We sell farm machinery through rural branches to spraying contractors, who carry their aircraft to the field on pickups. We need a folding electric crop-spraying quadcopter of the 40 L class, sold under our name and repaired in our branches.

1. Volume: 400 a year.
2. Carry 40 L (40 kg) of water-based mix, filled from either side and drained fully.
3. Spray out a full tank in six minutes or less on one battery charge.
4. Use our customers' battery: 51.8 V, 22 Ah, 9 kg, case 174 x 108 x 234 mm high. Its maker will add fittings and contacts where you want them.
5. Draw no more than 11 kW in a hover with a full tank.
6. Full thrust of at least 1.5 times the take-off weight.
7. No more than 40 kg with battery and empty tank, so that two people can lift it.
8. Ready to fly, no more than 2.9 m across either way with the rotors turning. Folded, with propellers, tank and battery on board, no more than 1.6 x 1.0 x 1.1 m high.
9. One person folds it without tools or loose parts. The arms lock when open and when folded, and vibration must not release them.
10. Spray 1 to 4 L/min on each side. The pilot changes drop size in flight, and nothing drips once spraying stops. The spray line holds 5 bar.
11. Live with spray mist, fertiliser, dust, sun and rinsing with a hose.
12. Land on stubble with a full tank when a flight is broken off.
13. Our branches change an arm, a motor or a propeller with hand tools and no soldering.
14. The maker is a machine shop that also moulds plastics. It has no unscrewing mould cores, and thick mouldings come out with voids.

# The design

**What a full tank asks of the rotors**

I allow 36 kg with the battery and an empty tank. Take-off is then 76 kg, or 746 N, which is 187 N per rotor. I design each rotor for 330 N, so full thrust is 1,320 N.

Other cases:
- Arm root: 330 N x 0.655 m = 216 N m.
- Landing on one side at twice full weight: 1.49 kN, or 0.75 kN per leg.
- Energy: 51.8 V x 22 Ah = 1.14 kWh. Five minutes at 11 kW takes 0.92 kWh, so an 8 L/min pump empties the tank with some charge left.

**Choices that fix the layout**

| Question | Taken | Weighed | Why it loses |
|---|---|---|---|
| Propeller | 1,118 mm | 914 mm | Hover power goes as 1/diameter: 11 x 1,118/914 = 13.5 kW |
| Fold | Sideways, pins rolled 17° | Sideways, upright pins | Both arms of a side would meet at one height |
| | | Straight down | The rotor is 655 mm from a hinge only 562 mm up |
| Battery | Upright behind the tank | On top of the tank | Even lying flat, its 9 kg would sit some 270 mm higher |
| Frame | Box sections bonded and screwed on corner blocks | Welded boxes | The cross member sees 63 MPa at its ends; weld heat leaves 6063 about 65 MPa |
| Spray | Spinning discs | Pressure nozzles | Drop size would follow the flow |

The rotors stand 1,450 mm apart, which leaves 332 mm between discs.

**A tank that drops between the rails**

The frame is 350 mm wide over its rails, made of 30 x 40 x 2 box. The tank's waist is 284 mm wide and passes between rails 290 mm apart. Its shoulders rest on rubber pads, and four M6 screws hold it from below. At the tank bolt nearest the middle a rail sees 330 N x 0.70 m = 231 N m. With the bolt holes taken off, its section modulus is 2.47 cm³, so the stress is 94 MPa against about 170 MPa yield. The holes' edges see more; their fatigue is to be tested. The spray hose enters a rail through a 20 mm hole on the neutral axis.

The battery slides down two guides on the rear cross member and latches under it. The tank has a pocket round it and doesn't touch it.

**Arms that pass each other**

The front arm folds first and drops; the rear arm then rises over it. Where they cross, the tube axes are about 200 mm apart, and the stowed propeller of the front arm uses most of that. I estimate 13 mm clear.

The arm is a 50 x 46 carbon tube. At the socket's mouth it sees 330 x 0.551 = 182 N m on 3.48 cm³, or 52 MPa. It also carries the leads and, at the rear, the spray hose.

**A hinge meant not to shake open**

Two flat faces meet, with a pivot pin on one side and a latch on the other, 75 mm apart. The roll splits the 216 N m:
- 207 N m over the 25 mm from mid-height to the top edge is 8.3 kN, or 4.1 kN per pin.
- 63 N m about the fold axis over 75 mm adds 0.8 kN.

Each pin therefore takes up to 5 kN. The lever's claw goes 2° past dead centre, so its pull keeps the lever shut, and a sprung catch locks it. An eccentric latch pin sets the closing force. When the arm is folded, an index plunger drops behind its lug.

**Rotor drive**

| | Needed | Given |
|---|---|---|
| Torque in hover, 2,600 rpm | 9 N m | 10 N m continuous |
| Torque at 330 N, 3,450 rpm | 16 N m | 19 N m peak |
| Speed at 51.8 V | 3,450 rpm | 85 rpm/V, 4,400 unloaded |

The motor drives directly. At 0.112 N m/A, a hover takes 80 A in the winding. At the weight as drawn it asks 9.6 N m, so the motor's heat is to be tested. Two 6002 bearings carry the shaft, and the lower one takes the lift against a shoulder in the motor base.

A blade of 0.23 kg, centred 0.215 m out, pulls with about 6.5 kN at 3,450 rpm. Its eye has 2 x 12 x 15 = 360 mm² beside the bronze bush, so 18 MPa on average. The bush's edge sees more and damp nylon creeps, so the eye needs a long spin test. The blade must be solid and thick to resist twisting, yet thick mouldings have voids here. I mould it in two shots: a core about 6 mm thick at the root, then a skin of about 4 mm on each face. Sample blades must be sawn open to look for voids.

**From tank to drops**

A strainer in the drain neck feeds the pump under the nose, then a flow meter. On each side a branch hose runs along the tank, enters the rail near its rear end and goes on through the rear arm to an atomizer below the motor. The 84 mm disc turns at 6,500 to 14,000 rpm, an edge speed of 29 to 62 m/s, and that speed sets the drop size. At 4 L/min and 6,500 rpm the liquid needs 0.067 kg/s x 681 rad/s x 0.042² = 0.08 N m, the motor's whole continuous rating before air drag. An anti-drip valve sits at each disc.

**Legs**

Each side has one loop of 30 x 1.5 tube. The ground can push 125 mm outboard of the socket and 90 mm fore or aft of it, 154 mm in all: 0.75 kN x 0.154 m = 116 N m on 0.91 cm³, or 127 MPa. A brace joins the front legs.

**Leads, seals and bought parts**

A hover draws 212 A, or 53 A per arm. Two busbars in the tail feed four keyed plugs. Every line of an arm, including the hose, parts at a plug or union in its fork, and the harness is coiled in the tube to give slack for folding. Nose and tail bays are closed by foam gaskets and grommets, and breathe through a membrane.

Bought: battery, motor sets, bearings, carbon tubes, pump, flow meter, valves, disc motors, radios, camera and fasteners.

**How the pieces are made at 400 aircraft a year**

| Pieces | Material | Process and what it asks |
|---|---|---|
| Rails, cross members | 6063-T6 | Sawn and drilled in jigs |
| Corner blocks, leg sockets | 6061-T6 | Milled |
| Forks, arm sockets, levers, propeller hubs | 7075-T6 | Milled; pin holes reamed in line |
| Hinge pins, motor shafts | 420 stainless | Turned, hardened, ground |
| Motor bases and bells | 6061-T6 | Turned, then air ways milled |
| Loops, brace | 6061-T6 | Bent in T4, then aged |
| Straps, brackets | 5052-H32 | Laser cut and formed |
| Blades, trays, brace clamps | PA6-GF30 | Moulded, with draft |
| Shrouds, discs | Acetal | Moulded |
| Covers | ASA, for sun | Moulded |
| Tank | HDPE | Rotationally moulded in 3 mm with its threaded necks |
| Caps | PP | Moulded; short thread lengths under slots, so no core unscrews |
| Gaskets, grommets | EPDM foam and rubber | Cut from sheet |

**Order of work**

Bond and screw the frame. Fit sockets, forks, bays, pump and landing gear. Build each arm on the bench, pin it to its fork and plug in its lines. Close the covers, lower in the tank, add the battery, and fit the propellers last.

For service, an arm comes off once its latch is open, its pivot pin is out and its lines are unplugged. A motor is held by four M4 screws, but its three leads are soldered to the controller's board, so a branch changes the whole arm. A propeller comes off whole, because a key reaches its four screws through the yoke.

**Check against the brief**

- 400 a year: processes suit it; not costed.
- 40 L: met by calculation. The tilted mouths overflow at their lower edge, 24 mm below the tank's top. With upright sides of 88 mm on the shoulders, only about 39 L would fit under that edge. The sides are 108 mm high, and the 20 mm add 891 cm² x 2 cm = 1.8 L, which makes 40.8 L. A thicker wall soon uses up that 2 %, so the first tanks are to be measured. Filling from either side: a neck on each shoulder; met. Full draining: to be tested, since level ledges beside the sump and over the rails may hold a film; if they do, they must slope.
- Six minutes: five at 8 L/min; to be tested with hoses and valves fitted.
- Battery: its 174 x 108 x 234 mm case fits. Its maker has yet to confirm the fittings, 232 A in a hover and 560 A for seconds.
- 11 kW: missed. At the 36 kg allowed the calculated draw is 11 kW, with no margin, and each kilogram over that adds about 0.2 kW. As drawn the aircraft weighs about 40.7 kg, so it draws 11 x (80.7/76)^1.5 = 12.0 kW. Five minutes of that take 1.0 of the battery's 1.14 kWh. The 4.7 kg must come off, and so must any weight that the changes named here add; then to be tested.
- Thrust: 1,320/746 = 1.77, or 1,320/792 = 1.67 at the weight as drawn; met by calculation, but without the battery's sag at full draw, which is to be tested.
- 40 kg: missed by about 0.7 kg. The pieces as drawn come to 39.4 kg by their volumes, and leads and hoses to about 1.3 kg. Where the 4.7 kg down to 36 kg can be saved has to be worked out; until then the loads that come from weight are 6 % higher than the sums above, and a hover draws 232 A, or 58 A per arm. To be weighed.
- Open size: 2.57 m of 2.9 m; met.
- Folded size: about 1.41 x 0.80 x 0.90 m, the atomizers setting the width, within 1.6 x 1.0 x 1.1 m; met.
- Folding without tools or loose parts: met, but only with the blades laid back and the front arms first. The 13 mm gap and the locks under vibration are to be tested.
- Flow, drop size, dripping and 5 bar: to be tested. At 4 L/min drop size is missed: 14,000 rpm takes 0.067 x 1,466 x 0.042² = 0.17 N m, about 250 W against the motor's 80 W, so the disc motors and their feeds must be sized for that plus air drag; the room for bigger motors and thicker leads has to be worked out.
- Mist and rinsing: the bays are sealed. The motors are open, with drains, and rely on coated windings; to be tested, as are fertiliser and dust in hinges and bearings, and sun on the nylon blades.
- Landing full: to be tested. I expect the loops to take a set above about 0.9 m/s of sink. The sink in a broken-off flight has to be worked out, and the loops' wall thickened if it is faster. The drain cap hangs 184 mm up, so I need your stubble's height.
- Branch repair: met for arms and propellers; missed for a motor alone, because of its soldered leads. Three sealed plugs between motor and controller must replace the solder, each keyed to its own lead, since two swapped leads turn the rotor backwards; the room for them has to be worked out.

Weaknesses still open: losing one rotor loses the aircraft, and you have yet to say whether that and the limits below will do. The flight controller therefore holds it inside a fence round the field, at most 10 m up and at no more than 10 m/s, and stops the other rotors within half a second of losing one; that stop is to be tested. That half second carries it 5 m, the fall of 1.4 s another 14 m, and the push of the other rotors up to 20 m more, 39 m in all. An upward push would add to that, which has to be worked out. The fence keeps 50 m from people, and must keep more if that sum asks for it. The arms' power leads have no fuses of their own. A shorted lead could start a fire, and its rotor is lost anyway, so each arm needs a fuse at the busbar that carries full thrust and blows before the lead burns; its rating and its room have to be worked out. The saving of weight, the bigger disc motors, the motors' plugs and the fuses are not in the model that follows, and all four hold up its release. With an empty tank the centre of mass lies an estimated 44 mm behind the middle, so the rear rotors carry about 13 % more than the front ones. Glass-filled nylon softens when damp, so the blades need a flutter test above 3,450 rpm.

design.py (build123d, millimetres) builds the pieces and their assembly, and ends with product, the parts list, where each made piece names the folder of its shop programs. Its other words: bodies: what moves as one, the first standing still; joins: how the copies of a body hold; joints: a tree, each at 0 in the pose drawn; stops: copies that meet at the end of a range; springs: their two ends; cables: drawn only; order: each copy with the way it comes from, and how far; show: about six seconds of the product at work; carries: the load of its use; yearly: how many are made in a year; spec: the ratings, loads, sizes and flows of such a product; drives: what moves each axis; tools: tool points with their payload; balances: it walks, flies, swims or balances. Part 1 of 5:

FILE: design.py
"""Folding crop-spraying quadcopter, 40 L class. The nose points to -y."""
import functools
import math

from build123d import *


# ---- Layout
FRAME_Z = 562  # middle plane of the frame and axes of the arms
MOTOR_XY = 725  # rotor axes from both middle planes
ARM_ANGLE = 41  # arms from the x axis
ARM_LENGTH = 655  # hinge face to rotor axis
ARM_D, ARM_BORE, ARM_FIT, ARM_START, ARM_END = 50, 46, 50.1, 20, 48  # the tube starts beyond the hinge face and ends beyond the rotor axis
CLEAR = {2.5: 2.9, 3: 3.4, 4: 4.5, 5: 5.5, 6: 6.6, 8: 8.4}  # clearance holes
PITCH = {2.5: 0.45, 3: 0.5, 4: 0.7, 5: 0.8, 6: 1, 8: 1.25}

# ---- Frame. A corner block's origin is where the axes of rail and cross member cross
RAIL_X, CROSS_Y, BOX_W, BOX_H, BOX_WALL = 160, 230, 30, 40, 2
RAIL_END, CROSS_END, SPIGOT = CROSS_Y - BOX_W / 2, 115, 35
SPIGOT_PLAY, SPIGOT_EDGE, SPIGOT_LEAD, SLEEVE_L = 0.6, 2, 1, 35.7  # room for the extrusion's scatter and corners, and for the epoxy
RAIL_TOP, RAIL_UNDER = FRAME_Z + BOX_H / 2, FRAME_Z - BOX_H / 2
RAIL_SCREW_Y, RAIL_SCREW_Z, CROSS_SCREW_X, CROSS_BOLT_X = 197, 13, 92, 30
WALL_SCREW_X, WALL_SCREW_Z, WALL_SCREW_DEPTH = 103, 11, 10  # across the cross members, for the trays' walls and the battery's guides
TANK_BOLT_X, TANK_BOLT_Y, HOSE_HOLE_Y, HOSE_HOLE = 166, (-150, 25), 140, 20  # the hose enters a rail on its neutral axis
BLOCK_H, BLOCK_FACE, LEAD_IN = 50, 31, 0.6  # height, half width of the hinge face, chamfer on seats and pilots
ARM_DUCT, RAIL_DUCT, DUCT_DEPTH, CHAMBER = 28, 20, 50, (-42, -5, -2, 12)  # cable ways; chamber: x from, x to, floor y, half height
PAD_W, PAD_Y, PAD_T = 28, (-185, 57), 2

# ---- Landing gear; x and y of the rear left quarter
LEG_D, LEG_WALL, LEG_BEND = 30, 1.5, 60
LEG_FIT = 30.4  # a socket's bore has room for the tube's powder coat
LEG_X, LEG_Y, LEG_TOP, KNEE_Z = 154, 222, FRAME_Z - BLOCK_H / 2, 424
FOOT_X, FOOT_HEEL, FOOT_TOE = 279, 402, 180
ARCH_Y, ARCH_Z = 114, 103
LEG_BOLT, LEG_SOCKET_W, LEG_SOCKET_H, LEG_FLANGE, LEG_CROSS, LEG_SINK = 23.5, 38, 34, 12, 23, 6.5
BRACE_D, BRACE_WALL, BRACE_BEND, BRACE_Z, BRACE_FLAT = 20, 1.5, 80, 256, 122  # height at the legs; half width of the level middle
TEE_WALL, TEE_GAP, TEE_LEG, TEE_REACH, TEE_BOLT, TEE_BOSS = 3, 1, 17, 56, 42, 12

# ---- Arm hinge: x along the arm from the hinge face, the pivot on -y, the latch on +y
HINGE_ROLL, FOLD = 17, 110  # the front arms fold first, and downward; the rear ones then pass over them and their stowed blades
HINGE_Y, HINGE_Z, FORK_L, FORK_BACK, FORK_POCKET = 28, 25, 60, 10, (48, 42, 7.5)
FORK_BOLT, PILOT_D, PILOT_H = (18, 15), 34, 3
PIVOT, LEVER_PIN, LATCH_PIN = (0, -38), (-10, 37), (17, 37)
PIN_D, PIN_PLAY, PIN_HEAD, PIN_HEAD_H, CLIP_D, CLIP_T = 8, 0.04, 13, 2, 6, 0.7
CAM_D, CAM_THROW, CAM_HEAD, CAM_HEAD_H, CAM_END = 7.2, 0.35, 12, 4, 59.5  # the latch pin's eccentric middle sets the latch's pull
CLAW_HOOK = 2  # degrees that the claw passes dead centre, so that its pull shuts the lever
KNUCKLE, EYE, EAR_GAP, TONGUE, BUSH_D, BUSH_L = 9, 8, 16.1, 15, 10, 9.5
HEAD_L, SLEEVE_D, SLEEVE_END, SOCKET_DUCT, RIVET_X, RELIEF, RELIEF_Y = 28, 55, 104, 38, (73, 85), 7, -25.6
RIVET_SEAT = 26.8  # a flat along the sleeve
LEVER_OPEN, LEVER_BED, LEVER_T, LEVER_TIP, LEVER_Z, LEVER_NARROW, LEVER_BACK = 50, 33, 6.5, 140, 15.9, 10, 47
WINDOW, WINDOW_Z, SPRING_END, SPRING_Z = 108, 6, 132, 3.4  # the catch's window in the lever
CATCH_L, CATCH_TRAVEL, CATCH_LIP, CATCH_NOTCH, GUIDE_D, GUIDE_X, GUIDE_L = 13, 4.5, 31, 5, 3, 105, 32
CATCH_BITE, CATCH_RAMP, LIP_CHAMFER = 2.6, 60, 0.5  # the ramp is so steep that the lever's push slides the catch back
CATCH_PLAY, GUIDE_HOLE = 0.3, 3.1  # under the lip; the guide pin is bonded in
SPRING_D, SPRING_WIRE, SPRING_FREE, SPRING_COILS = 4.6, 0.5, 13.5, 8
STOW_Y, STOW_BOSS, STOW_THREAD = -39, (-32, -19), 10  # an index plunger between the pivot's ears drops behind the tongue's lug when the arm is folded
STOW_PIN, STOW_TIP, STOW_STROKE, STOW_PLAY = 5, -11.3, 5, 0.2
PLUG_PLATE_X, LINE_PLUG_BACK, LINE_PLUG_END, GROMMET_T = -34, 7, 28, 8  # a rubber plate in the fork holds the plugs that part the arm from the frame
ARM_LINES = {  # across the hinge: toward the tail, up, diameter of the line and of its plug
    "plus": (6, 6.5, 6, 10), "minus": (-6, 6.5, 6, 10), "signal": (11, -2, 3, 6), "atomizer": (6.5, -9, 3, 6), "hose": (-5, -7, 8, 14)}
UNION_L, UNION_GRIP, UNION_COLLAR = 38, 18.5, (12, 2.5)  # push-in union for 8 mm tube: length, depth of each socket, diameter and height of its release collars

# ---- Motor mount, lamp and speed controller: origin on the tube's axis under the rotor, x outward
MOUNT_START, MOUNT_D, MOUNT_TOP, MOUNT_DECK, MOUNT_DECK_Y, MOUNT_NECK = -53, 58, 38, 6, 37, 20
LUG_Y, LUG_Z, LUG_END, SLIT, CLAMP_X, CLAMP_Z = 14, -40, 34, 2, (-44, -14, 14), -33
MOUNT_WINDOW, LOCK_X, SLEEVE_SCREW_X = (-25, 22, -21, 20), 40, -8
FOOT_SCREW, STALK_HOLE, MOTOR_BOLT_R, MOTOR_BOLT_ANGLES = (29, 8), 14, 36, (60, 120, 240, 300)
LAMP_START, LAMP_BORE, LAMP_D, LAMP_FLANGE, LAMP_FLOOR, LAMP_BOLT_R = -16, 40, 56, 8, 3, 24.8
SLEEVE_BORE = 38  # of the lamp holder
LENS_T, LENS_H, LAMP_BOARD_D, LAMP_BOARD_BOLT, LAMP_LEAD, BOARD_T = 2, 13, 38, 14, 5, 1.6
ESC_X, ESC_L, ESC_W, ESC_TOP, ESC_WALL, ESC_FLOOR = -149, 114, 50, 55, 2.5, 2
ESC_LID, ESC_FIN_TOP, ESC_FINS, ESC_SLOTS = 4, 65, ((-48, -8), (11, 45)), (-14, -7, 0, 7, 14)
ESC_LID_BOLT, ESC_SIDE_BOLT, ESC_SIDE_Z = (52.5, 20.5), 28, 35
ESC_SPIGOT_X, ESC_SPIGOT_D, ESC_SPIGOT_BORE, ESC_SPIGOT_H = -36, 22, 18, 4.5
ESC_BOARD, ESC_PAD_T, PACK_X, PACK_SIZE = (96, 44), 0.5, 14, (64, 31, 10.5)  # board, heat pad, capacitor pack
PHASE_WAYS, PHASE_Z, PHASE_HOLE = (-9.5, 0, 9.5), 45, 7  # bushed holes for the motor's leads
ESC_POWER, ESC_SOCKETS = (-41.5, 5.5), (-26, 8.2)  # on the board: supply pads, signal and lamp sockets
ESC_PHASE_X, PHASE_PITCH = 6.5, 17  # the first phase pad; a screw beside each pad presses that phase on the lid
STRAP_T, STRAP_L, STRAP_BAND, STRAP_TOP = 1.5, 72, 16, 41
HOOD_L, HOOD_Y, HOOD_Z, HOOD_WALL, HOOD_BOLT = 30, 24, (27, 67), 2, (18, 34)

# ---- Motor, in the same frame
MOTOR_D, BASE_NECK, BASE_CONE, BASE_TOP = 120, 82, (50, 60), 64
STATOR_D, STATOR_BORE, STATOR_Z, STATOR_TEETH, COIL_OUT, MAGNETS, AIR_GAP = 110, 72, (70, 90), 36, 4, 42, 0.5
RING_BORE, RING_Z, BELL_PLATE, BELL_PAD, BELL_PAD_D, BELL_VENTS = 116, (67, 93), (97, 100), 102, 44, 10
BEARING, BEARING_Z, BEARING_STEP, BEARING_SEAT = (15, 32, 9), (45, 81), 28, 32.02  # 6002 on a k5 shaft in H7 seats
WAVE_H, WAVE_T = 1.5, 0.35  # the lower bearing is bonded in and takes the lift; the upper one floats on a wave washer
SHAFT_SEAT, SHAFT_HEAD, SHAFT_HEAD_Z, SPACER_D = 16, 20, (99, 104), 19
BASE_WAYS, BASE_INLET = (20, 33), (14, 8)  # air ways through the post; width and height of their inlets and drains in the foot

# ---- Propeller; blade rows: distance from the bolt, leading and trailing edge (y, z), thickness
HUB_BOLT, HUB_EAR, HUB_STOP, HUB_STOP_R = 11, 112, (17.5, 16), 4
BLADE_PIVOT, BLADE_T, BLADE_EYE, BLADE_NECK, YOKE_T = 42, 15, 20, 31, 6
PIVOT_SLEEVE_D, WASHER_D, WASHER_T, SPRING_FITTED = 12, 28, 1, 1  # a blade turns on a sleeve, between two washers, under a disc spring
EYE_BUSH_D, EYE_BUSH_BORE = 16, 12.1  # moulded into the solid eye, which carries the blade's 6.5 kN of pull
BLADE_Z, YOKE_Z = HUB_EAR + WASHER_T + BLADE_T / 2, HUB_EAR + 2 * WASHER_T + BLADE_T + SPRING_FITTED
HUB_TOP = YOKE_Z - 0.3  # the yoke bears on the sleeves alone
BLADE_ROWS = [(27, 18.5, 0, -18.5, 0, 14.4), (47, 22, 2, -29, -5, 12), (70, 27, 5, -45, -15, 10), (100, 31, 7, -51, -20, 9), (150, 33, 8, -47, -17, 8.2),
              (220, 33, 7, -39, -11, 7.2), (300, 31, 5, -29, -8, 6), (385, 28, 0, -20, -9, 4.5), (446, 23, -5, -15, -12, 3.3), (488, 18, -11, -12, -16, 2.5), (517, 9, -18, -12, -21, 1.8)]
BLADE_LAND, BLADE_CAMBER = 1.0, 0.036
# The thick part is moulded in two shots, so that it has no voids; the first is a core in the first rows: from and to along the chord, thickness
CORE_ROWS = [(0.1, 0.78, 6), (0.08, 0.75, 5.5), (0.08, 0.72, 5), (0.09, 0.68, 4.4), (0.11, 0.63, 4), (0.15, 0.55, 3.2), (0.25, 0.45, 2)]
CORE_EYE, CORE_PIPS, PIP_D, PIP_PROUD = 16, (4, 6), 2.5, 0.6  # by two of the rows, its pips sit in dimples of the second mould
ARMS = {"rear left": (1, 1, 115.5, -2), "rear right": (-1, 1, 66.5, 0), "front right": (-1, -1, 112.5, 3.5), "front left": (1, -1, 91.5, -3)}

# ---- Atomizer, in the motor's frame
STALK_D, STALK_WALL, STALK_Z, STALK_SCREW_Z = 20, 1.5, (-288, -48), -59
STALK_FOOT_X, STALK_FOOT_Y, STALK_FOOT_T, STALK_BLOCK, STALK_BLOCK_Z = (-36, 48), 16, 4, 22, -70
BARREL_D, BARREL_COLLAR, BARREL_Z, DISC_MOTOR_D, DISC_MOTOR_L = 42, 28, (-332, -273), 28, 22
FEED_X, LEAD_X, VALVE_Z, DRIP_X, SHROUD_BOLT_R, DISC_MOTOR_BOLT = -3.5, 5.5, -302, -16.5, 17.5, 8
VALVE_CHAMBER, VALVE_THREAD, COLLAR_SCREW_Z = 10, 8, -278
SET_SCREW_L, SET_SCREW_TIP, SET_SCREW_SEAT = 6, 0.4, 3  # the collar's cone-point screws, ISO 4027, tighten on the rims of two smaller holes in the stalk
SHROUD_D, SHROUD_Z, SHROUD_WALL = 90, -349, 2.5
DISC_D, DISC_Z, DISC_T, DISC_HUB, DISC_HUB_Z, DISC_RIBS = 84, -354, 2, 11, -341, 24
DISC_JOURNAL, DISC_SHAFT, DISC_FLATS = 8, 5, 4  # the nut clamps the hub between two washers against the shaft's shoulder; two flats drive it
BARB_STEM = 16  # lifts the barb's hexagon and ferrule out of the barrel, where spanner and crimping pliers reach them

# ---- Tank: blocks given by half a front view (x, z), a side view (y, z) and half a plan (x, y)
TANK_WALL, TANK_EDGE, TANK_BLEND, NECK_EDGE, TANK_SEAT = 3, 7, 2.5, 4.5, RAIL_TOP + PAD_T
TANK_BLOCKS = {
    "belly": ([(104, 226), (124, 246), (124, 560)], [(-170, 226), (82, 226), (82, 560), (-170, 560)], [(106, -170), (124, -152), (124, 64), (106, 82)]),
    "cheeks": ([(120, 398), (120, 656)], [(20, 398), (200, 398), (200, 656), (20, 656)], [(120, 20), (120, 200)]),
    "rear ribs": ([(124.5, 424), (124.5, 626)], [(100, 424), (170, 424), (170, 626), (100, 626)], [(124.5, 100), (124.5, 170)]),
    "ribs": ([(128, 410), (128, 640)], [(10, 410), (130, 410), (130, 640), (10, 640)], [(128, 10), (128, 130)]),
    "shoulder": ([(180, TANK_SEAT), (180, 692), (88, 746)], [(-190, TANK_SEAT), (58, TANK_SEAT), (58, 746), (-190, 746)], [(180, -190), (180, 58)]),  # so high that 40 L fit under the mouths' lower edges
    "waist": ([(142, 516), (142, 620)], [(-186, 516), (54, 516), (54, 620), (-186, 620)], [(142, -186), (142, 54)]),
    "heel": ([(88, 244), (112, 262), (112, 440)], [(40, 244), (194, 244), (194, 440), (40, 440)], [(112, 40), (112, 96), (74, 194)]),
    "sump": ([(42, 208), (96, 236), (96, 300)], [(-134, 208), (-60, 208), (180, 222), (180, 300), (-134, 300)], [(96, -134), (96, 90), (62, 180)]),
    "crown": ([(108, 700), (108, 736), (86, 754)], [(-78, 700), (68, 700), (68, 754), (-58, 754), (-78, 738)], [(108, -78), (108, 68)]),
    "brow": ([(90, 600), (90, 725), (76, 736)], [(-212, 600), (-150, 600), (-150, 736), (-200, 736), (-212, 725)], [(70, -212), (90, -192), (90, -150)]),
}
TANK_RECESS = (50, -152, 500)  # in the front wall: half width, floor, top
TANK_DENT = ([(135, 322), (119, 338), (119, 374), (135, 390)], 20)  # in each side, open to the rear: front view, front end
POCKET_X, POCKET_Y, POCKET_Z, POCKET_DRAFT = 90, 100, 420, 2  # room for the battery, which the tank doesn't touch: half width, front wall, floor
NECK_AT, NECK_TILT = (127, -50, 725), 31  # filler neck on the left shoulder
NECK_BOSS, NECK_STEP, NECK_BORE, NECK_L, NECK_TIP = 114, 11, 80, 19, 4.5
FILLER_THREAD, DRAIN_THREAD, THREAD_PITCH = (102, 97), (42, 38), 6  # moulded: crest and root
THREAD_TURNS, THREAD_START, THREAD_FLANK, THREAD_CREST, THREAD_PLAY = 1.5, 4.4, 15, 1.2, 1  # the start is from a neck's seat, the play on the diameter
CAP_LUGS, CAP_LUG_SPAN = 4, 40  # a cap's thread is in four lengths, each moulded through a slot in its rim, so that no core unscrews
DRAIN_Y, DRAIN_SEAT, DRAIN_BORE = -104, 208, 26
DRAIN_Z = DRAIN_SEAT - NECK_L
CAP_H, CAP_WALL, CAP_RIBS, CAP_RIB, DRAIN_CAP_H, VENT = 21, 3, 12, 2.5, 20, 8
WASHER_SEAL_T, SQUEEZED = 1.5, 0.8  # flat seals of the fittings, and their share of that when tight
SEAL_T, SEAL_TIGHT, SEAL_W = 3, 2.1, 4  # sponge rings in the caps: 140 N and about 3.5 N m close a filler
SEAL_RIB_H, SEAL_RIB_T = 4, 1.2  # each is stretched on a rib that enters the mouth
CAP_DRAFT, VENT_SEAT = 0.36, CAP_WALL + 0.8
FITTING_X, FITTING_Z, FITTING_D, INSERT_AT, INSERT_D, INSERT_L = 27, 262, 16, (76, 456), 9, 18

# ---- Battery: it hangs in two guides on the rear cross member
BATTERY_X, BATTERY_Y, BATTERY_Z = 87, (POCKET_Y + 4, 212), (POCKET_Z + 4, 658)
GUIDE_BAR_X, GUIDE_BAR_T, GUIDE_BAR_L, GUIDE_SINK = (91, 111), 12, 120, 7
GROOVE_W, GROOVE_DEPTH, GROOVE_MOUTH, RUNNER_PLAY = 5, 5, (9, 10), 0.5  # the mouth: width, length
SOCKET_TOP, SOCKET_FLOAT, LEAD_Z, LATCH_X, LATCH_BITE = 612, 1, 604, 58, 2.5

# ---- Trays and covers, drawn at the tail; at the nose they are turned round
BAY_X, BAY_END, BAY_BOW, BAY_CORNER = 181, 382, 10, 52  # half width, end, bow of the end wall, corner radius
TRAY_Z, TRAY_RIM, TRAY_WALL, TRAY_FRONT, TRAY_TONGUE = 533, 577.5, 3, CROSS_Y + BOX_W / 2 + 0.5, 108
GASKET_T, GASKET_GAP = 3, 2  # a foam ring seals each bay all round; a membrane vent lets it breathe
LIMITER_D, WALL_LIMITER = 8, (7, 0.9, 3.7)  # steel sleeves keep the screws' force off the nylon; in the wall: diameter, flange, length
TRAY_FLOOR = TRAY_Z + TRAY_WALL
RIB_T, RIB_TOP, RIBS_X, RIBS_Y = 2, 544, (12, 44, 100, 140), (304, 326)
POSTS, POST_TOP, POST_D, BOSS_D, BRASS_D = ((88, 272), (121, 355)), 600, 17, 9.5, 5
PDB_Y, PDB_Z, PDB_SIZE, PDB_BOLT = 328, 550, (150, 72), (68, 28)
BAR_Y, BAR_W, BAR_L, BAR_T, PLUG_X, PLUG_PITCH, LUG_X = -13.5, 14, 124, 5, (-50, -30, 30, 50), 13, -3
LUG_REACH, LUG_H = 13, 22  # a lug's barrel stands upright over its own bar
PDB_SOCKETS = {"left atomizer": 57, "left signal": 44, "positioning": 31, "bus": 14, "feed": -3, "pump": -17, "radar": -31, "right signal": -44, "right atomizer": -57}  # x on the board
PDB_SOCKET_Y, SOCKET_H, PDB_REST_Y = 27, 6, 19  # the board rests on a post by its middle sockets
AERIAL_AT, AERIAL_L, HANGER_BOLT, LEAD_HOLES, FLOOR_HOLE = (157, 335), 96, (25, 360), ((0, 348), (58, 258)), 6.5
CORNER_X, CORNER_Y, BAY_VENT_AT = 114, 284, (-58, 258)
CORNER_CUT = [(CORNER_X, 190), (CORNER_X, CORNER_Y), (163, CORNER_Y), (215, 329), (215, 190)]  # the bay's wall goes round a corner block and its fork
GROMMET_X, GROMMET_Z, CORNER_GROMMET_T = (116, 150), 554, 5  # the notch in that wall
LANES = {  # through the notch: x, z and diameter of each cable
    "signal": (144.5, 568.5, 3), "trunk": (121.5, 568.5, 4), "atomizer": (144.5, 560, 3), "pump": (122, 560, 5),
    "rear plus": (137.5, 568.5, 6), "rear minus": (137.5, 560, 6), "front plus": (129.5, 568.5, 6), "front minus": (129.5, 560, 6)}
COVER_Z, COVER_WALL, COVER_EDGE, COVER_NOTCH, SEAL_RIB = TRAY_RIM + GASKET_GAP, 2.5, 16, 595, 2
NOSE_BACK, NOSE_LEAN, NOSE_CROWN = 198, 8, ((190, 654), (290, 645), (390, 611))  # back wall, lean of the sides, the top's curve (y, z)
NOSE_BAND, TAIL_BAND, BAND_RISE = (132, 630, 201, 322), (150, 618, 258, 336), 9  # raised middle bands: foot of the flank (x, z), y from and to; height at the inner end
TAIL_FRONT, TAIL_LEAN, TAIL_CROWN = 246, 9, ((240, 635), (310, 632), (390, 614))
TAIL_SHOULDER = [(190, TRAY_Z), (190, 596), (126, 660)]  # half a front view: the bevel on which a tower stands
TOWER_AT, TOWER_D, TOWER_TOP = (152, 304), 34, 660
MODULES = {"Flight controller": (74, 46, 20), "Power module": (39, 54, 13), "Receiver": (39, 54, 14), "Positioning module": (39, 54, 16)}
MODULE_X, MODULE_Y, MODULE_PAD, MODULE_PLAY = 112, 317, 4, 0.7

# ---- Pump and camera, under the nose
PUMP_Y, PUMP_Z, PUMP_D, PUMP_PORT = -284, 367, 56, 38  # axis, height of the ports, motor diameter, port faces from the axis
PLATE_Y, PLATE_T, PLATE_X, PLATE_END, PLATE_WINDOW = -250, 5, 48, 378, (34, 476, 500)
HOSE_D, SUCTION_D = 8, 14  # polyurethane: the branches, and the line of 10 mm bore from the strainer to the flow meter
SHEET_BEND = 1.5  # inside radius of a bend, in thicknesses
PUMP_BOLT_X, PUMP_BOLT_Z, METER_Z, METER_BOLT = 39, (389, 463), 426, 24
CAMERA_Y, CAMERA_Z, CAMERA_X, CAMERA_H, CAMERA_D, CAMERA_LAMP = -378, 474, 54, 42, 27, 38
HANGER_T, HANGER_X, HANGER_BACK, HANGER_END, HANGER_SCREW_X, HANGER_SCREW_Z, CAMERA_BOLT = 3, 41, -352, 504, 34, (510, 521), 20


ABOVE = (Align.CENTER, Align.CENTER, Align.MIN)
CUT = Mode.SUBTRACT


def polar(r, degrees, about=(0, 0)):
    return (about[0] + r * math.cos(math.radians(degrees)), about[1] + r * math.sin(math.radians(degrees)))


def both(half):
    """A whole outline from its half at x > 0."""
    return [*half, *[(-x, y) for x, y in reversed(half)]]


def outline(points):
    """A polygon where its points are, facing +z."""
    turn = sum(a[0] * b[1] - b[0] * a[1] for a, b in zip(points, [*points[1:], points[0]]))
    return Face(Wire.make_polygon([Vector(*p) for p in (points if turn > 0 else points[::-1])]))


def inset_by(points, by):
    """The polygon with each side moved inward."""
    way = math.copysign(1, sum(a[0] * b[1] - b[0] * a[1] for a, b in zip(points, [*points[1:], points[0]])))
    out = []
    for a, b, c in zip([points[-1], *points[:-1]], points, [*points[1:], points[0]]):
        u, v = ((Vector(*q) - Vector(*p)).normalized().cross(Vector(0, 0, -way)) for p, q in ((a, b), (b, c)))
        out.append(tuple(Vector(*b) + (u + v) * (by / (1 + u.dot(v))))[:2])
    return out


def slab(xs, ys, zs, mode=Mode.ADD):
    """A box between two values on each axis; one value stands for plus and minus."""
    spans = [sorted(s) if isinstance(s, tuple) else (-s, s) for s in (xs, ys, zs)]
    with Locations(tuple((a + b) / 2 for a, b in spans)):
        return Box(*(b - a for a, b in spans), mode=mode)


def rods(d, starts, way, length, mode=Mode.ADD):
    """Cylinders from each start along a direction."""
    with Locations(*[Plane(origin=p, z_dir=way) for p in starts]):
        return Cylinder(d / 2, length, align=ABOVE, mode=mode)


def holes(d, starts, way, depth):
    return rods(d, starts, way, depth, CUT)


def turned(profile, mode=Mode.ADD):
    """A profile of (radius, z) revolved about z."""
    return revolve(Plane.XZ * outline(profile), Axis.Z, mode=mode)


X, Y, Z = Vector(1, 0, 0), Vector(0, 1, 0), Vector(0, 0, 1)

ORIGIN = Vector(0, 0, 0)


def belt(circles):
    """The outline that a belt takes anticlockwise round circles (x, y, r); a negative r is an inside corner, 0 a sharp one."""
    runs = []
    for (x0, y0, r0), (x1, y1, r1) in zip(circles, [*circles[1:], circles[0]]):
        angle = math.atan2(y1 - y0, x1 - x0) - math.asin((r1 - r0) / math.hypot(x1 - x0, y1 - y0))
        way, left = Vector(math.cos(angle), math.sin(angle)), Vector(-math.sin(angle), math.cos(angle))
        runs.append((Vector(x0, y0) - left * r0, Vector(x1, y1) - left * r1, way))
    edges = []
    for (a, b, way), (c, _, _) in zip(runs, [*runs[1:], runs[0]]):
        edges.append(Edge.make_line(a, b))
        if (c - b).length > 1e-6:
            edges.append(Edge.make_tangent_arc(b, way, c))
    return Face(Wire(edges))


def prism(face, z0, z1, plane=Plane.XY, mode=Mode.ADD, taper=0):
    """A face of a plane, extruded between two places along the plane's normal."""
    return extrude(plane.offset(z0) * face, abs(z1 - z0), dir=plane.z_dir * math.copysign(1, z1 - z0), mode=mode, taper=taper)


def pad(xs, ys, r):
    """A rectangle with round corners; one value stands for plus and minus."""
    (x0, x1), (y0, y1) = [sorted(s) if isinstance(s, tuple) else (-s, s) for s in (xs, ys)]
    return belt([(x0 + r, y0 + r, r), (x1 - r, y0 + r, r), (x1 - r, y1 - r, r), (x0 + r, y1 - r, r)])


def hexagon(flats):
    return outline([polar(flats / math.sqrt(3), 60 * k) for k in range(6)])


def cones(d0, d1, spots, z0, z1, mode=Mode.ADD):
    """Upright cones, d0 across at z0 and d1 at z1."""
    with Locations(*[(x, y, z0) for x, y in spots]):
        return Cone(d0 / 2, d1 / 2, z1 - z0, align=ABOVE, mode=mode)


def quad(x, y):
    return [(x, y), (-x, y), (-x, -y), (x, -y)]


def pairs(*spots):
    return [(side * x, y) for x, y in spots for side in (1, -1)]


def level(spots, z):
    return [(x, y, z) for x, y in spots]


def lead_in(d, starts, way, size=LEAD_IN):
    """A chamfer in the mouth of a bore that runs along way."""
    with Locations(*[Plane(origin=p, z_dir=way) for p in starts]):
        Cone(d / 2 + size, d / 2, size, align=ABOVE, mode=CUT)


def pilot(d, start, way, length):
    """A round spigot with a chamfered end."""
    rods(d, [start], way, length - LEAD_IN)
    with Locations(Plane(origin=Vector(start) + way * (length - LEAD_IN), z_dir=way)):
        Cone(d / 2, d / 2 - LEAD_IN, LEAD_IN, align=ABOVE)


def tapped(size, starts, way, depth):
    """Blind threads, with the tap drill's run-out under them."""
    holes(size, starts, way, depth)
    holes(round(size - PITCH[size], 2), starts, way, depth + 2 * PITCH[size])


# ---- Frame
def box_section(plane, half):
    prism(pad(BOX_W / 2, BOX_H / 2, BOX_WALL), -half, half, plane)
    prism(outline(quad(BOX_W / 2 - BOX_WALL, BOX_H / 2 - BOX_WALL)), -half, half, plane, CUT)


RAIL_SIDE_HOLES = [(BOX_W / 2, y, z) for y, z in quad(RAIL_SCREW_Y, RAIL_SCREW_Z)]
RAIL_BOLT_HOLES = [(TANK_BOLT_X - RAIL_X, y, BOX_H / 2) for y in TANK_BOLT_Y]
RAIL_HOSE_HOLE = (-BOX_W / 2, HOSE_HOLE_Y, 0)
CROSS_HOLES = level(pairs((CROSS_SCREW_X, 0), (CROSS_BOLT_X, 0)), BOX_H / 2)
CROSS_SIDE_HOLES = [(x, BOX_W / 2, z) for x, z in quad(WALL_SCREW_X, WALL_SCREW_Z)]


def make_side_rail():
    with BuildPart() as rail:
        box_section(Plane.XZ, RAIL_END)
        holes(CLEAR[5], RAIL_SIDE_HOLES, -X, BOX_WALL)
        holes(CLEAR[6], RAIL_BOLT_HOLES, -Z, BOX_H)
        holes(HOSE_HOLE, [RAIL_HOSE_HOLE], X, BOX_WALL)
    return rail.part


def make_cross_member():
    with BuildPart() as member:
        box_section(Plane.YZ, CROSS_END)
        holes(CLEAR[5], CROSS_HOLES, -Z, BOX_H)
        holes(CLEAR[5], CROSS_SIDE_HOLES, -Y, BOX_W)
    return member.part


ARM_WAY = Vector(*polar(1, ARM_ANGLE))
BLOCK_SEAT = Plane(origin=Vector(MOTOR_XY - RAIL_X, MOTOR_XY - CROSS_Y) - ARM_WAY * (ARM_LENGTH + FORK_L), x_dir=Z.cross(ARM_WAY), z_dir=ARM_WAY)
BLOCK_LEG_BOLTS = [(LEG_X - RAIL_X + side * LEG_BOLT, LEG_Y - CROSS_Y) for side in (1, -1)]
SPIGOT_W, SPIGOT_H = BOX_W / 2 - BOX_WALL - SPIGOT_PLAY / 2, BOX_H / 2 - BOX_WALL - SPIGOT_PLAY / 2
BLOCK_SIDE_TAPS = [(SPIGOT_W, RAIL_SCREW_Y - CROSS_Y, side * RAIL_SCREW_Z) for side in (1, -1)]


def fork_taps(roll):
    return [BLOCK_SEAT.from_local_coords(Vector(*p).rotate(Axis.Z, roll)) for p in quad(*FORK_BOLT)]


def wall_taps(side):
    """In one flank of the cross spigot."""
    return [(WALL_SCREW_X - RAIL_X, side * SPIGOT_W, z) for z in (WALL_SCREW_Z, -WALL_SCREW_Z)]


def spigot(plane):
    """It stands on the plane, with round edges and a chamfered end."""
    section = pad(SPIGOT_W, SPIGOT_H, SPIGOT_EDGE)
    prism(section, 0, SPIGOT - SPIGOT_LEAD, plane)
    prism(section, SPIGOT - SPIGOT_LEAD, SPIGOT, plane, taper=45)


def corner_block(roll):
    """Left and right blocks differ only in the roll of the fork's threads."""
    near, far = (tuple(BLOCK_SEAT.from_local_coords((side * BLOCK_FACE, 0)))[:2] for side in (-1, 1))
    rail, cross, half = -BOX_W / 2, CROSS_END - RAIL_X, BOX_W / 2
    with BuildPart() as block:
        prism(outline([(cross, rail), (30, rail), near, far, (-20, 40), (cross, half)]), -BLOCK_H / 2, BLOCK_H / 2)
        spigot(Plane((0, rail, 0), X, -Y))
        spigot(Plane((cross, 0, 0), Y, -X))
        holes(CLEAR[6], level(BLOCK_LEG_BOLTS, BLOCK_H / 2), -Z, BLOCK_H)
        for side in (1, -1):  # a block serves both ends of its rail, either way up
            holes(11, level(BLOCK_LEG_BOLTS, side * BLOCK_H / 2), -Z * side, LEG_SINK)
            tapped(5, [(CROSS_SCREW_X - RAIL_X, 0, side * SPIGOT_H)], -Z * side, 13)
            tapped(5, wall_taps(side), -Y * side, WALL_SCREW_DEPTH)
        tapped(5, BLOCK_SIDE_TAPS, -X, 12)
        tapped(6, fork_taps(roll), -ARM_WAY, 17)
        holes(PILOT_D, [BLOCK_SEAT.origin], -ARM_WAY, PILOT_H + 0.2)
        lead_in(PILOT_D, [BLOCK_SEAT.origin], -ARM_WAY, 0.3)
        holes(ARM_DUCT, [BLOCK_SEAT.origin], -ARM_WAY, DUCT_DEPTH)
        holes(RAIL_DUCT, [(0, rail - SPIGOT, 0)], Y, SPIGOT + 27)
        prism(pad(CHAMBER[:2], CHAMBER[3], 7.5), -CHAMBER[2], -60, Plane.XZ, CUT)
    return block.part


def make_corner_block():
    return corner_block(HINGE_ROLL)


def make_left_corner_block():
    return corner_block(-HINGE_ROLL)


def make_tank_pad():
    with BuildPart() as strip:
        prism(pad(PAD_W / 2, PAD_Y, 3), 0, PAD_T)
        for y in TANK_BOLT_Y:  # notches round the tank's nuts
            prism(pad((TANK_BOLT_X - RAIL_X - 7, PAD_W), (y - 7, y + 7), 4), 0, PAD_T, mode=CUT)
    return strip.part


GUIDE_SCREWS = [(WALL_SCREW_X, -GUIDE_BAR_T / 2, z) for z in (WALL_SCREW_Z, -WALL_SCREW_Z)]


def make_battery_guide():
    """The left one, about the middle of its groove; end over end it serves the right."""
    (x, _), (wide, long), end = GUIDE_BAR_X, GROOVE_MOUTH, GUIDE_BAR_L / 2
    with BuildPart() as guide:
        slab(GUIDE_BAR_X, GUIDE_BAR_T / 2, end)
        prism(outline(both([(wide / 2, -end), (GROOVE_W / 2, long - end), (GROOVE_W / 2, end - long), (wide / 2, end)])), x, x + GROOVE_DEPTH, Plane.YZ, CUT)
        holes(CLEAR[5], GUIDE_SCREWS, Y, GUIDE_BAR_T)
        holes(9.5, GUIDE_SCREWS, Y, GUIDE_SINK)
    return guide.part


# ---- Landing gear
def loop_corners():
    """Corners of the left loop's centre line, from the nose to the tail."""
    low = LEG_D / 2
    arch_x = FOOT_X - (FOOT_X - LEG_X) * (ARCH_Z - low) / (KNEE_Z - low)
    rear = [(arch_x, ARCH_Y, ARCH_Z), (FOOT_X, FOOT_TOE, low), (FOOT_X, FOOT_HEEL, low), (LEG_X, LEG_Y, KNEE_Z), (LEG_X, LEG_Y, LEG_TOP)]
    return [Vector(x, -y, z) for x, y, z in reversed(rear)] + [Vector(p) for p in rear]


def tee_plane(side, end=-1):
    """Where the brace meets a leg: x along the brace, y along the leg, z along the bolts."""
    knee, heel = Vector(side * LEG_X, end * LEG_Y, KNEE_Z), Vector(side * FOOT_X, end * FOOT_HEEL, LEG_D / 2)
    leg = (heel - knee).normalized()
    along = Vector(side * leg.Z, 0, -abs(leg.X)).normalized()
    return Plane(origin=knee + leg * ((BRACE_Z - KNEE_Z) / leg.Z), x_dir=along, z_dir=along.cross(leg) * side * end)


def brace_corners():
    tee = tee_plane(1)
    left = [tee.origin + tee.x_dir * ((BRACE_FLAT - tee.origin.X) / tee.x_dir.X), tee.origin + tee.x_dir * (LEG_D / 2 + 1)]
    return [Vector(-p.X, p.Y, p.Z) for p in reversed(left)] + left


def bent_line(corners, radius):
    """Straights and arcs through the corners."""
    edges, at = [], corners[0]
    for a, b, c in zip(corners, corners[1:], corners[2:]):
        u, v = (b - a).normalized(), (c - b).normalized()
        back = radius * math.tan(math.radians(u.get_angle(v)) / 2)
        edges += [Edge.make_line(at, b - u * back), Edge.make_tangent_arc(b - u * back, u, b + v * back)]
        at = b + v * back
    return Wire([*edges, Edge.make_line(at, corners[-1])])


def bent_tube(corners, radius, d, wall):
    with BuildSketch(Plane(origin=corners[0], z_dir=corners[1] - corners[0]), mode=Mode.PRIVATE) as section:
        Circle(d / 2)
        Circle(d / 2 - wall, mode=CUT)
    return sweep(section.sketch, path=bent_line(corners, radius))


# Cross holes (middle, direction, size); the loop is drilled at both ends, so that it serves both sides
LOOP_HOLES = [h for end in (1, -1) for h in ((Vector(LEG_X, end * LEG_Y, LEG_TOP - LEG_CROSS), Y, CLEAR[6]), (tee_plane(1, end).origin, tee_plane(1, end).z_dir, CLEAR[5]))]
BRACE_HOLES = [(tee.origin + tee.x_dir * TEE_BOLT, tee.z_dir, CLEAR[5]) for tee in (tee_plane(1), tee_plane(-1))]


def make_landing_loop():
    with BuildPart() as loop:
        bent_tube(loop_corners(), LEG_BEND, LEG_D, LEG_WALL)
        for at, way, d in LOOP_HOLES:
            holes(d, [at - way * LEG_D], way, 2 * LEG_D)
    return loop.part


def make_brace():
    with BuildPart() as brace:
        bent_tube(brace_corners(), BRACE_BEND, BRACE_D, BRACE_WALL)
        for at, way, d in BRACE_HOLES:
            holes(d, [at - way * BRACE_D], way, 2 * BRACE_D)
    return brace.part


TEE_SEATS = ((0, LEG_D / 2 + 4), (TEE_BOLT, BRACE_D / 2 + 4))  # bolts: x, height of the boss


def tee_room():
    """The two tubes as a brace clamp sees them."""
    with BuildPart() as room:
        rods(LEG_D, [(0, -TEE_LEG - 2, 0)], Y, 2 * TEE_LEG + 4)
        rods(BRACE_D, [ORIGIN], X, TEE_REACH + 2)
    return room.part


def make_brace_clamp():
    room = tee_room()
    with BuildPart() as shell:
        rods(LEG_D + 2 * TEE_WALL, [(0, -TEE_LEG, 0)], Y, 2 * TEE_LEG)
        rods(BRACE_D + 2 * TEE_WALL, [ORIGIN], X, TEE_REACH)
        for x, top in TEE_SEATS:
            cones(TEE_BOSS + 0.8, TEE_BOSS, [(x, 0)], 0, top)
        add(room, mode=CUT)
        slab(80, 80, (-40, TEE_GAP / 2), CUT)
        holes(CLEAR[5], [(x, 0, 0) for x, _ in TEE_SEATS], Z, 30)
    return shell.part


def make_leg_socket():
    half = LEG_SOCKET_W / 2
    with BuildPart() as socket:
        prism(belt([(LEG_BOLT, 0, 8), (half - 8, half - 8, 8), (8 - half, half - 8, 8), (-LEG_BOLT, 0, 8), (8 - half, 8 - half, 8), (half - 8, 8 - half, 8)]), 0, -LEG_FLANGE)
        prism(pad(half, half, 8), 0, -LEG_SOCKET_H)
        holes(LEG_FIT, [ORIGIN], -Z, LEG_SOCKET_H)
        lead_in(LEG_FIT, [(0, 0, -LEG_SOCKET_H)], Z)
        holes(6, level(pairs((LEG_BOLT, 0)), 0), -Z, LEG_FLANGE)
        holes(CLEAR[6], [(0, half, -LEG_CROSS)], -Y, LEG_SOCKET_W)
    return socket.part


# ---- Arm hinge
def stop_lug(pin, wall, reach, r, swing):
    """A lug of radius r, reach from its pin, that meets the fork's side after the swing."""
    meets = 180 + math.copysign(math.degrees(math.asin((wall - r) / reach)), swing)
    return (*polar(reach, meets - swing, pin), r)


def make_hinge_fork():
    back, front = STOW_BOSS
    with BuildPart() as fork:
        prism(belt([(-FORK_L, -HINGE_Y, 0), (back - 3.2, -HINGE_Y - 3.2, -3.2), (back + 2, PIVOT[1] - KNUCKLE + 2, 2), (*PIVOT, KNUCKLE), (3.2, -26.1, -3.2), (0, HINGE_Y, 0),
                    (*LEVER_PIN, EYE), (-31, HINGE_Y + 7.5, -7.5), (-FORK_L, HINGE_Y, 0)]), -HINGE_Z, HINGE_Z)
        slab(FORK_L, (HINGE_Y, 60), EAR_GAP, CUT)
        prism(pad((front, FORK_L), EAR_GAP, 2.6), HINGE_Y, 60, Plane.XZ, CUT)
        holes(STOW_THREAD, [(back, STOW_Y, 0)], X, front - back)  # M10 x 1 for the plunger
        pilot(PILOT_D - 0.1, (-FORK_L, 0, 0), -X, PILOT_H)
        prism(pad(FORK_POCKET[0] / 2, FORK_POCKET[1] / 2, FORK_POCKET[2]), 1, FORK_BACK - FORK_L, Plane.YZ, CUT)
        holes(ARM_DUCT, [ORIGIN], -X, FORK_L + PILOT_H)
        holes(CLEAR[6], [(0, y, z) for y, z in quad(*FORK_BOLT)], -X, FORK_L)
        holes(PIN_D, level((PIVOT, LEVER_PIN), HINGE_Z), -Z, 2 * HINGE_Z)
        for side in (1, -1):
            lead_in(PIN_D, level((PIVOT, LEVER_PIN), side * HINGE_Z), Z * -side, 0.3)
    return fork.part


def stow_lug():
    """The tongue's lug: its front meets the fork and lifts the plunger, its flat back lies on the plunger's pin."""
    back, reach = STOW_Y - PIVOT[1] + STOW_PIN / 2 + STOW_PLAY, STOW_STROKE - STOW_TIP - STOW_PLAY
    folded = [(reach - 1, back + 1, 1), (KNUCKLE + 2.6, back - 2.6, -2.6)]  # tip and root: distance from the pivot, offset, radius
    return [stop_lug(PIVOT, -PIVOT[1] - HINGE_Y, KNUCKLE, 4, -FOLD), *[(*polar(far, 180 + FOLD - math.degrees(math.asin(off / far)), PIVOT), r) for far, off, r in folded]]


def make_arm_socket():
    with BuildPart() as socket:
        slab((0, HEAD_L), HINGE_Y, HINGE_Y)
        prism(belt([(*PIVOT, KNUCKLE), *stow_lug(), (26, -HINGE_Y - 7.5, -7.5), (HEAD_L, -HINGE_Y, 0), (HEAD_L, -20, 0), (4, -20, 0), (4, -HINGE_Y, 0)]), -TONGUE, TONGUE)
        prism(belt([(0, HINGE_Y, 0), (HEAD_L, HINGE_Y, 0), (*LATCH_PIN, EYE)]), -HINGE_Z, HINGE_Z)
        slab(HEAD_L + 1, (HINGE_Y, 60), EAR_GAP, CUT)
        holes(RELIEF, [(0, RELIEF_Y, HINGE_Y)], -Z, 2 * HINGE_Y)  # clears the root of the fork's ears
        prism(belt([(0, 0, SLEEVE_D / 2), (LEVER_BED - 2, -4, 2), (LEVER_BED - 2, 4, 2)]), HEAD_L, SLEEVE_END, Plane.YZ)
        slab((HEAD_L, SLEEVE_END), (-RIVET_SEAT, -HINGE_Y), 10, CUT)
        slab((SLEEVE_END - CATCH_BITE, SLEEVE_END), (CATCH_LIP - CATCH_NOTCH, CATCH_LIP), 20, CUT)
        prism(outline([(SLEEVE_END, LEVER_BED - LIP_CHAMFER), (SLEEVE_END, LEVER_BED), (SLEEVE_END - LIP_CHAMFER, LEVER_BED)]), -10, 10, mode=CUT)
        holes(ARM_FIT, [(SLEEVE_END, 0, 0)], -X, SLEEVE_END - ARM_START)
        lead_in(ARM_FIT, [(SLEEVE_END, 0, 0)], -X, 0.3)
        holes(SOCKET_DUCT, [ORIGIN], X, ARM_START)
        holes(BUSH_D, [(*PIVOT, TONGUE)], -Z, 2 * TONGUE)
        holes(PIN_D, [(*LATCH_PIN, HINGE_Z)], -Z, 2 * HINGE_Z)
        for side in (1, -1):
            lead_in(BUSH_D, [(*PIVOT, side * TONGUE)], Z * -side, 0.3)
            lead_in(PIN_D, [(*LATCH_PIN, side * HINGE_Z)], Z * -side, 0.3)
        holes(4.1, [(x, 0, 0) for x in RIVET_X], -Y, HINGE_Y)
    return socket.part


GUIDE_Y, CATCH_STOP = LEVER_BED + LEVER_T / 2, WINDOW + CATCH_L + CATCH_TRAVEL
WINDOW_RELIEFS = [(x + way, side * (z - 1)) for x, way, z in ((WINDOW, 1, WINDOW_Z), (CATCH_STOP, -1, WINDOW_Z)) for side in (1, -1)]


def make_latch_lever():
    top, throat, nose = LEVER_BED + LEVER_T, LATCH_PIN[1] + 0.7, LEVER_BED + 1.5
    root, tip = (LATCH_PIN[0] + CAM_D / 2 + (y - LATCH_PIN[1] - CAM_THROW) * math.tan(math.radians(CLAW_HOOK)) for y in (throat, nose))  # the claw's face
    heel = stop_lug(LEVER_PIN, LEVER_PIN[1] - HINGE_Y, 12, 3, LEVER_OPEN)
    with BuildPart() as lever:
        prism(belt([heel, (*LEVER_PIN, EYE), (1.6, throat, -3.5), (root - 3.5, throat, -3.5), (tip + 1.5, nose, 1.5), (LEVER_TIP - 1, LEVER_BED + 1, 1),
                    (LEVER_TIP - 1, top - 1, 1), (58, top + 20, -20), (26, LEVER_BACK - 6, 6), (-6, LEVER_BACK - 6, 6)]), -LEVER_Z, LEVER_Z)
        flank = [(64, LEVER_Z - 20, 20), (100, LEVER_NARROW + 20, -20), (LEVER_TIP - 4, LEVER_NARROW - 4, 4)]
        prism(belt([(-30, LEVER_Z, 0), (-30, -LEVER_Z, 0), *[(x, -z, r) for x, z, r in flank], *flank[::-1]]), 0, -60, Plane.XZ, Mode.INTERSECT)
        slab((WINDOW, CATCH_STOP), 60, WINDOW_Z, CUT)
        prism(pad((WINDOW + 2, SPRING_END), SPRING_Z, 1.4), 0, -60, Plane.XZ, CUT)
        holes(3, [(x, 0, z) for x, z in WINDOW_RELIEFS], Y, 60)
        holes(PIN_D, [(*LEVER_PIN, LEVER_Z)], -Z, 2 * LEVER_Z)
        holes(GUIDE_HOLE, [(LEVER_TIP, GUIDE_Y, 0)], -X, LEVER_TIP - GUIDE_X + 1.5)
    return lever.part


def make_safety_catch():
    nose, low, lip, top = SLEEVE_END - CATCH_BITE + CATCH_PLAY, CATCH_LIP - CATCH_NOTCH + CATCH_PLAY, CATCH_LIP - CATCH_PLAY, LEVER_BED + LEVER_T + 2
    land = lip - 0.4
    with BuildPart() as catch:
        prism(belt([(nose, lip, 0), (nose, land, 0), (nose + (land - low) / math.tan(math.radians(CATCH_RAMP)), low, 0), (WINDOW + CATCH_L, low, 0), (WINDOW + CATCH_L - 1, top - 1, 1), (WINDOW + 1, top - 1, 1),
                    (WINDOW - 1.6, lip + 1.6, -1.6)]), 0.15 - WINDOW_Z, WINDOW_Z - 0.15)
        holes(GUIDE_D + 0.2, [(WINDOW - 1, GUIDE_Y, 0)], X, CATCH_L + 2)
    return catch.part


def make_catch_spring():
    with BuildPart() as spring:
        rods(SPRING_D, [ORIGIN], Z, SPRING_END - WINDOW - CATCH_L)
        holes(SPRING_D - 2 * SPRING_WIRE, [ORIGIN], Z, SPRING_END - WINDOW - CATCH_L)
    return spring.part


def make_plug_plate():
    """Flat in the fork's y and z; turned over, it serves the other side."""
    with BuildPart() as plate:
        prism(pad(FORK_POCKET[0] / 2 + 0.2, FORK_POCKET[1] / 2 + 0.2, FORK_POCKET[2] + 0.2), 0, GROMMET_T)
        for aside, up, _, body in ARM_LINES.values():
            holes(body - 0.4, [Vector(aside, up).rotate(Axis.Z, HINGE_ROLL)], Z, GROMMET_T)
    return plate.part


PIN_GRIP = 2 * HINGE_Z + 0.1
PIN_END = PIN_GRIP + CLIP_T + 2.5


def make_hinge_pin():
    r = (PIN_D - PIN_PLAY) / 2
    with BuildPart() as pin:
        turned([(0, PIN_HEAD_H), (PIN_HEAD / 2 - 0.5, PIN_HEAD_H), (PIN_HEAD / 2, PIN_HEAD_H - 0.5), (PIN_HEAD / 2, 0), (r, 0), (r, -PIN_GRIP), (CLIP_D / 2, -PIN_GRIP),
                (CLIP_D / 2, -PIN_GRIP - CLIP_T - 0.05), (r, -PIN_GRIP - CLIP_T - 0.05), (r, 0.8 - PIN_END), (r - 0.8, -PIN_END), (0, -PIN_END)])
    return pin.part


CAM_JOURNAL, CAM_RELIEF = 2 * HINGE_Z - 0.5, (4.6, 2)  # it ends short of the ear's face, so that the nut locks the setting
CAM_SPAN = (EAR_GAP - HINGE_Z + 0.2, -EAR_GAP - HINGE_Z - 0.2)


def make_latch_pin():
    r, (neck, wide), (high, low) = (PIN_D - PIN_PLAY) / 2, CAM_RELIEF, CAM_SPAN
    with BuildPart() as pin:
        turned([(0, 0), (r, 0), (r, -CAM_JOURNAL), (neck / 2, -CAM_JOURNAL), (neck / 2, -CAM_JOURNAL - wide), (3, -CAM_JOURNAL - wide), (3, 0.7 - CAM_END), (2.3, -CAM_END), (0, -CAM_END)])
        prism(hexagon(CAM_HEAD), 0, CAM_HEAD_H)
        slab(PIN_D, PIN_D, CAM_SPAN, CUT)
        rods(CAM_D, [(0, CAM_THROW, low)], Z, high - low)
    return pin.part

def make_arm_tube():
    """In the motor's frame; it has rivet holes for the hinge's plane at each of the four corners."""
    with BuildPart() as tube:
        rods(ARM_D, [(ARM_END, 0, 0)], -X, ARM_END + ARM_LENGTH - ARM_START)
        holes(ARM_BORE, [(ARM_END, 0, 0)], -X, ARM_END + ARM_LENGTH)
        for across in (Y.rotate(Axis.X, roll) for roll in (HINGE_ROLL, -HINGE_ROLL)):
            holes(4.1, [Vector(x - ARM_LENGTH, 0, 0) - across * ARM_D for x in RIVET_X], across, 2 * ARM_D)
        holes(CLEAR[4], [(x, -ARM_D, 0) for x in (LOCK_X, SLEEVE_SCREW_X)], Y, 2 * ARM_D)
        holes(ESC_SPIGOT_D + 0.2, [(ESC_X + ESC_SPIGOT_X, 0, 0)], Z, ARM_D)
        holes(STALK_HOLE, [ORIGIN], -Z, ARM_D)
    return tube.part


# ---- Motor mount and lamp
MOTOR_BOLTS = [polar(MOTOR_BOLT_R, a) for a in MOTOR_BOLT_ANGLES]


def mount_section():
    """The extruded profile (y, z), before its bore and slit."""
    deck, r = MOUNT_TOP - MOUNT_DECK, MOUNT_D / 2
    half = [(LUG_Y - 1, LUG_Z + 1, 1), (LUG_Y + 2, -26.6, -2), (0, 0, r), (MOUNT_NECK + 3, 22.4, -3), (MOUNT_NECK + 3, deck - 3, -3), (MOUNT_DECK_Y - 1, deck + 1, 1), (MOUNT_DECK_Y - 1, MOUNT_TOP - 1, 1)]
    return belt([*half, *[(-y, z, radius) for y, z, radius in reversed(half)]])


def make_motor_mount():
    x0, x1, z0, z1 = MOUNT_WINDOW
    wing = [(x1, MOUNT_DECK_Y - 6, 6), (ARM_END - 8, MOUNT_NECK + 10.5, -7.5), (ARM_END + 1, MOUNT_NECK + 3, 0)]
    plan = [(MOUNT_START - 1, MOUNT_NECK + 3, 0), (-40, MOUNT_NECK + 10.5, -7.5), (-x1, MOUNT_DECK_Y - 6, 6), *wing]
    with BuildPart() as mount:
        prism(mount_section(), MOUNT_START, ARM_END, Plane.YZ)
        prism(outline(quad(80, 60)) - belt([*[(x, -y, r) for x, y, r in plan], *plan[::-1]]), MOUNT_TOP - MOUNT_DECK - 1, MOUNT_TOP, mode=CUT)
        holes(ARM_FIT, [(MOUNT_START, 0, 0)], X, ARM_END - MOUNT_START)
        lead_in(ARM_FIT, [(MOUNT_START, 0, 0)], X)
        prism(pad((x0, x1), (z0, z1), 5.5), -60, 60, Plane.XZ, CUT)
        slab(60, SLIT / 2, (LUG_Z, 0), CUT)
        slab((LUG_END, ARM_END), 30, (LUG_Z, 0.5 - MOUNT_D / 2), CUT)
        holes(CLEAR[4], level(MOTOR_BOLTS, MOUNT_TOP), -Z, MOUNT_DECK + 1)
        holes(CLEAR[4], [(x, 0, CLAMP_Z) for x in CLAMP_X], -Y, LUG_Y)
        holes(4, [(x, 0, CLAMP_Z) for x in CLAMP_X], Y, LUG_Y)
        holes(CLEAR[4], [(LOCK_X, -MOUNT_D, 0)], Y, 2 * MOUNT_D)
        holes(STALK_HOLE, [ORIGIN], -Z, -LUG_Z)
        tapped(4, level(quad(*FOOT_SCREW), LUG_Z), Z, 9.5)
    return mount.part


# The lamp's pieces stand along z, from the tube's end; in the arm their x points down
LENS_BOLTS = [polar(LAMP_BOLT_R, 60 + 120 * k) for k in range(3)]
LAMP_BOARD_BOLTS = pairs((LAMP_BOARD_BOLT, 0))
LAMP_RING_D, LAMP_RING_DEPTH = 44, 1.2  # seat of an O-ring 40 x 1.5


def make_lamp_holder():
    r, start = ARM_BORE / 2 - 0.05, LAMP_START - ARM_END
    with BuildPart() as holder:  # its sleeve also backs the tube under the motor's clamp
        turned([(0, 0), (LAMP_BORE / 2, 0), (LAMP_BORE / 2, LAMP_FLANGE - LAMP_RING_DEPTH), (LAMP_RING_D / 2, LAMP_FLANGE - LAMP_RING_DEPTH), (LAMP_RING_D / 2, LAMP_FLANGE), (LAMP_D / 2, LAMP_FLANGE),
                (LAMP_D / 2, 0), (r, 0), (r, start + 1), (r - 1, start), (SLEEVE_BORE / 2, start), (SLEEVE_BORE / 2, -LAMP_FLOOR), (0, -LAMP_FLOOR)])
        holes(LAMP_LEAD, [ORIGIN], -Z, LAMP_FLOOR)
        holes(2.5, level(LAMP_BOARD_BOLTS, 0), -Z, LAMP_FLOOR)
        tapped(2.5, level(LENS_BOLTS, LAMP_FLANGE), -Z, 5)
        holes(4, [(0, -ARM_D, x - ARM_END) for x in (LOCK_X, SLEEVE_SCREW_X)], Y, 2 * ARM_D)
        holes(STALK_HOLE, [(0, 0, -ARM_END)], X, ARM_D)
    return holder.part


def lens_dome(inset):
    with BuildPart() as dome:
        cones(LAMP_BORE + 3 - 2 * inset, LAMP_BORE - 1 - 2 * inset, [(0, 0)], 0, LENS_H - inset)
        fillet(dome.edges().sort_by(Axis.Z)[-1], 8 - inset)
    return dome.part


def make_lamp_lens():
    outside, inside = lens_dome(0), lens_dome(LENS_T)
    with BuildPart() as lens:
        rods(LAMP_D, [ORIGIN], Z, LENS_T)
        add(outside)
        add(inside, mode=CUT)
        holes(CLEAR[2.5], level(LENS_BOLTS, 0), Z, LENS_T)
    return lens.part


def make_lamp_board():
    with BuildPart() as board:
        rods(LAMP_BOARD_D, [ORIGIN], Z, BOARD_T)
        holes(2.7, level(LAMP_BOARD_BOLTS, 0), Z, BOARD_T)
        holes(LAMP_LEAD, [ORIGIN], Z, BOARD_T)
    return board.part


# ---- Speed controller: origin on the tube's axis under the case's middle
ESC_SIDE_TAPS = [(x, y, ESC_SIDE_Z) for x, y in quad(ESC_SIDE_BOLT, ESC_W / 2)]
PHASE_PADS = [ESC_PHASE_X + k * PHASE_PITCH for k in range(3)]
ESC_BOARD_BOLTS = [(x - PHASE_PITCH / 2, 0) for x in PHASE_PADS]
ESC_BOARD_Z = ESC_TOP - ESC_PAD_T


def make_controller_case():
    x, y, floor = ESC_L / 2 - ESC_WALL, ESC_W / 2 - ESC_WALL, ARM_D / 2 + ESC_FLOOR
    post = ESC_LID_BOLT[0] - 4
    corner = [(x - 3.2, y - 9.4, 3.2), (post + 2, y - 4.2, -2), (post - 3.2, y - 3.2, 3.2)]
    quarters = [[(sx * a, sy * b, r) for a, b, r in corner[:: sx * sy]] for sx, sy in ((1, 1), (-1, 1), (-1, -1), (1, -1))]
    with BuildPart() as case:
        prism(pad(ESC_L / 2, ESC_W / 2, 3), ARM_D / 2, ESC_TOP)
        pilot(ESC_SPIGOT_D, (ESC_SPIGOT_X, 0, ARM_D / 2), -Z, ESC_SPIGOT_H)
        prism(belt([c for q in quarters for c in q]), ESC_SIDE_Z + 5, ESC_TOP, mode=CUT)
        prism(pad(x - 5, y - 5, 5.5), floor, ESC_TOP, mode=CUT)
        holes(ESC_SPIGOT_BORE, [(ESC_SPIGOT_X, 0, floor)], -Z, 10)
        tapped(3, level(quad(*ESC_LID_BOLT), ESC_TOP), -Z, 7)
        for at in ESC_SIDE_TAPS:
            tapped(3, [at], Y * -math.copysign(1, at[1]), 5.3)
        tapped(3, [(ESC_L / 2, side * HOOD_BOLT[0], HOOD_BOLT[1]) for side in (1, -1)], -X, 5)
        holes(PHASE_HOLE, [(ESC_L / 2, at, PHASE_Z) for at in PHASE_WAYS], -X, 4)
    return case.part


def make_controller_lid():
    top = ESC_TOP + ESC_LID
    with BuildPart() as lid:
        prism(pad(ESC_L / 2, ESC_W / 2, 3), ESC_TOP, top)
        for span in ESC_FINS:
            prism(pad(span, ESC_W / 2 - 3, 2), top, ESC_FIN_TOP)
        for y in ESC_SLOTS:
            slab(ESC_L, (y - 1.75, y + 1.75), (top, ESC_FIN_TOP), CUT)
        holes(CLEAR[3], level(quad(*ESC_LID_BOLT), ESC_TOP), Z, ESC_LID)
        holes(3, level(ESC_BOARD_BOLTS, ESC_TOP), Z, ESC_LID)
    return lid.part
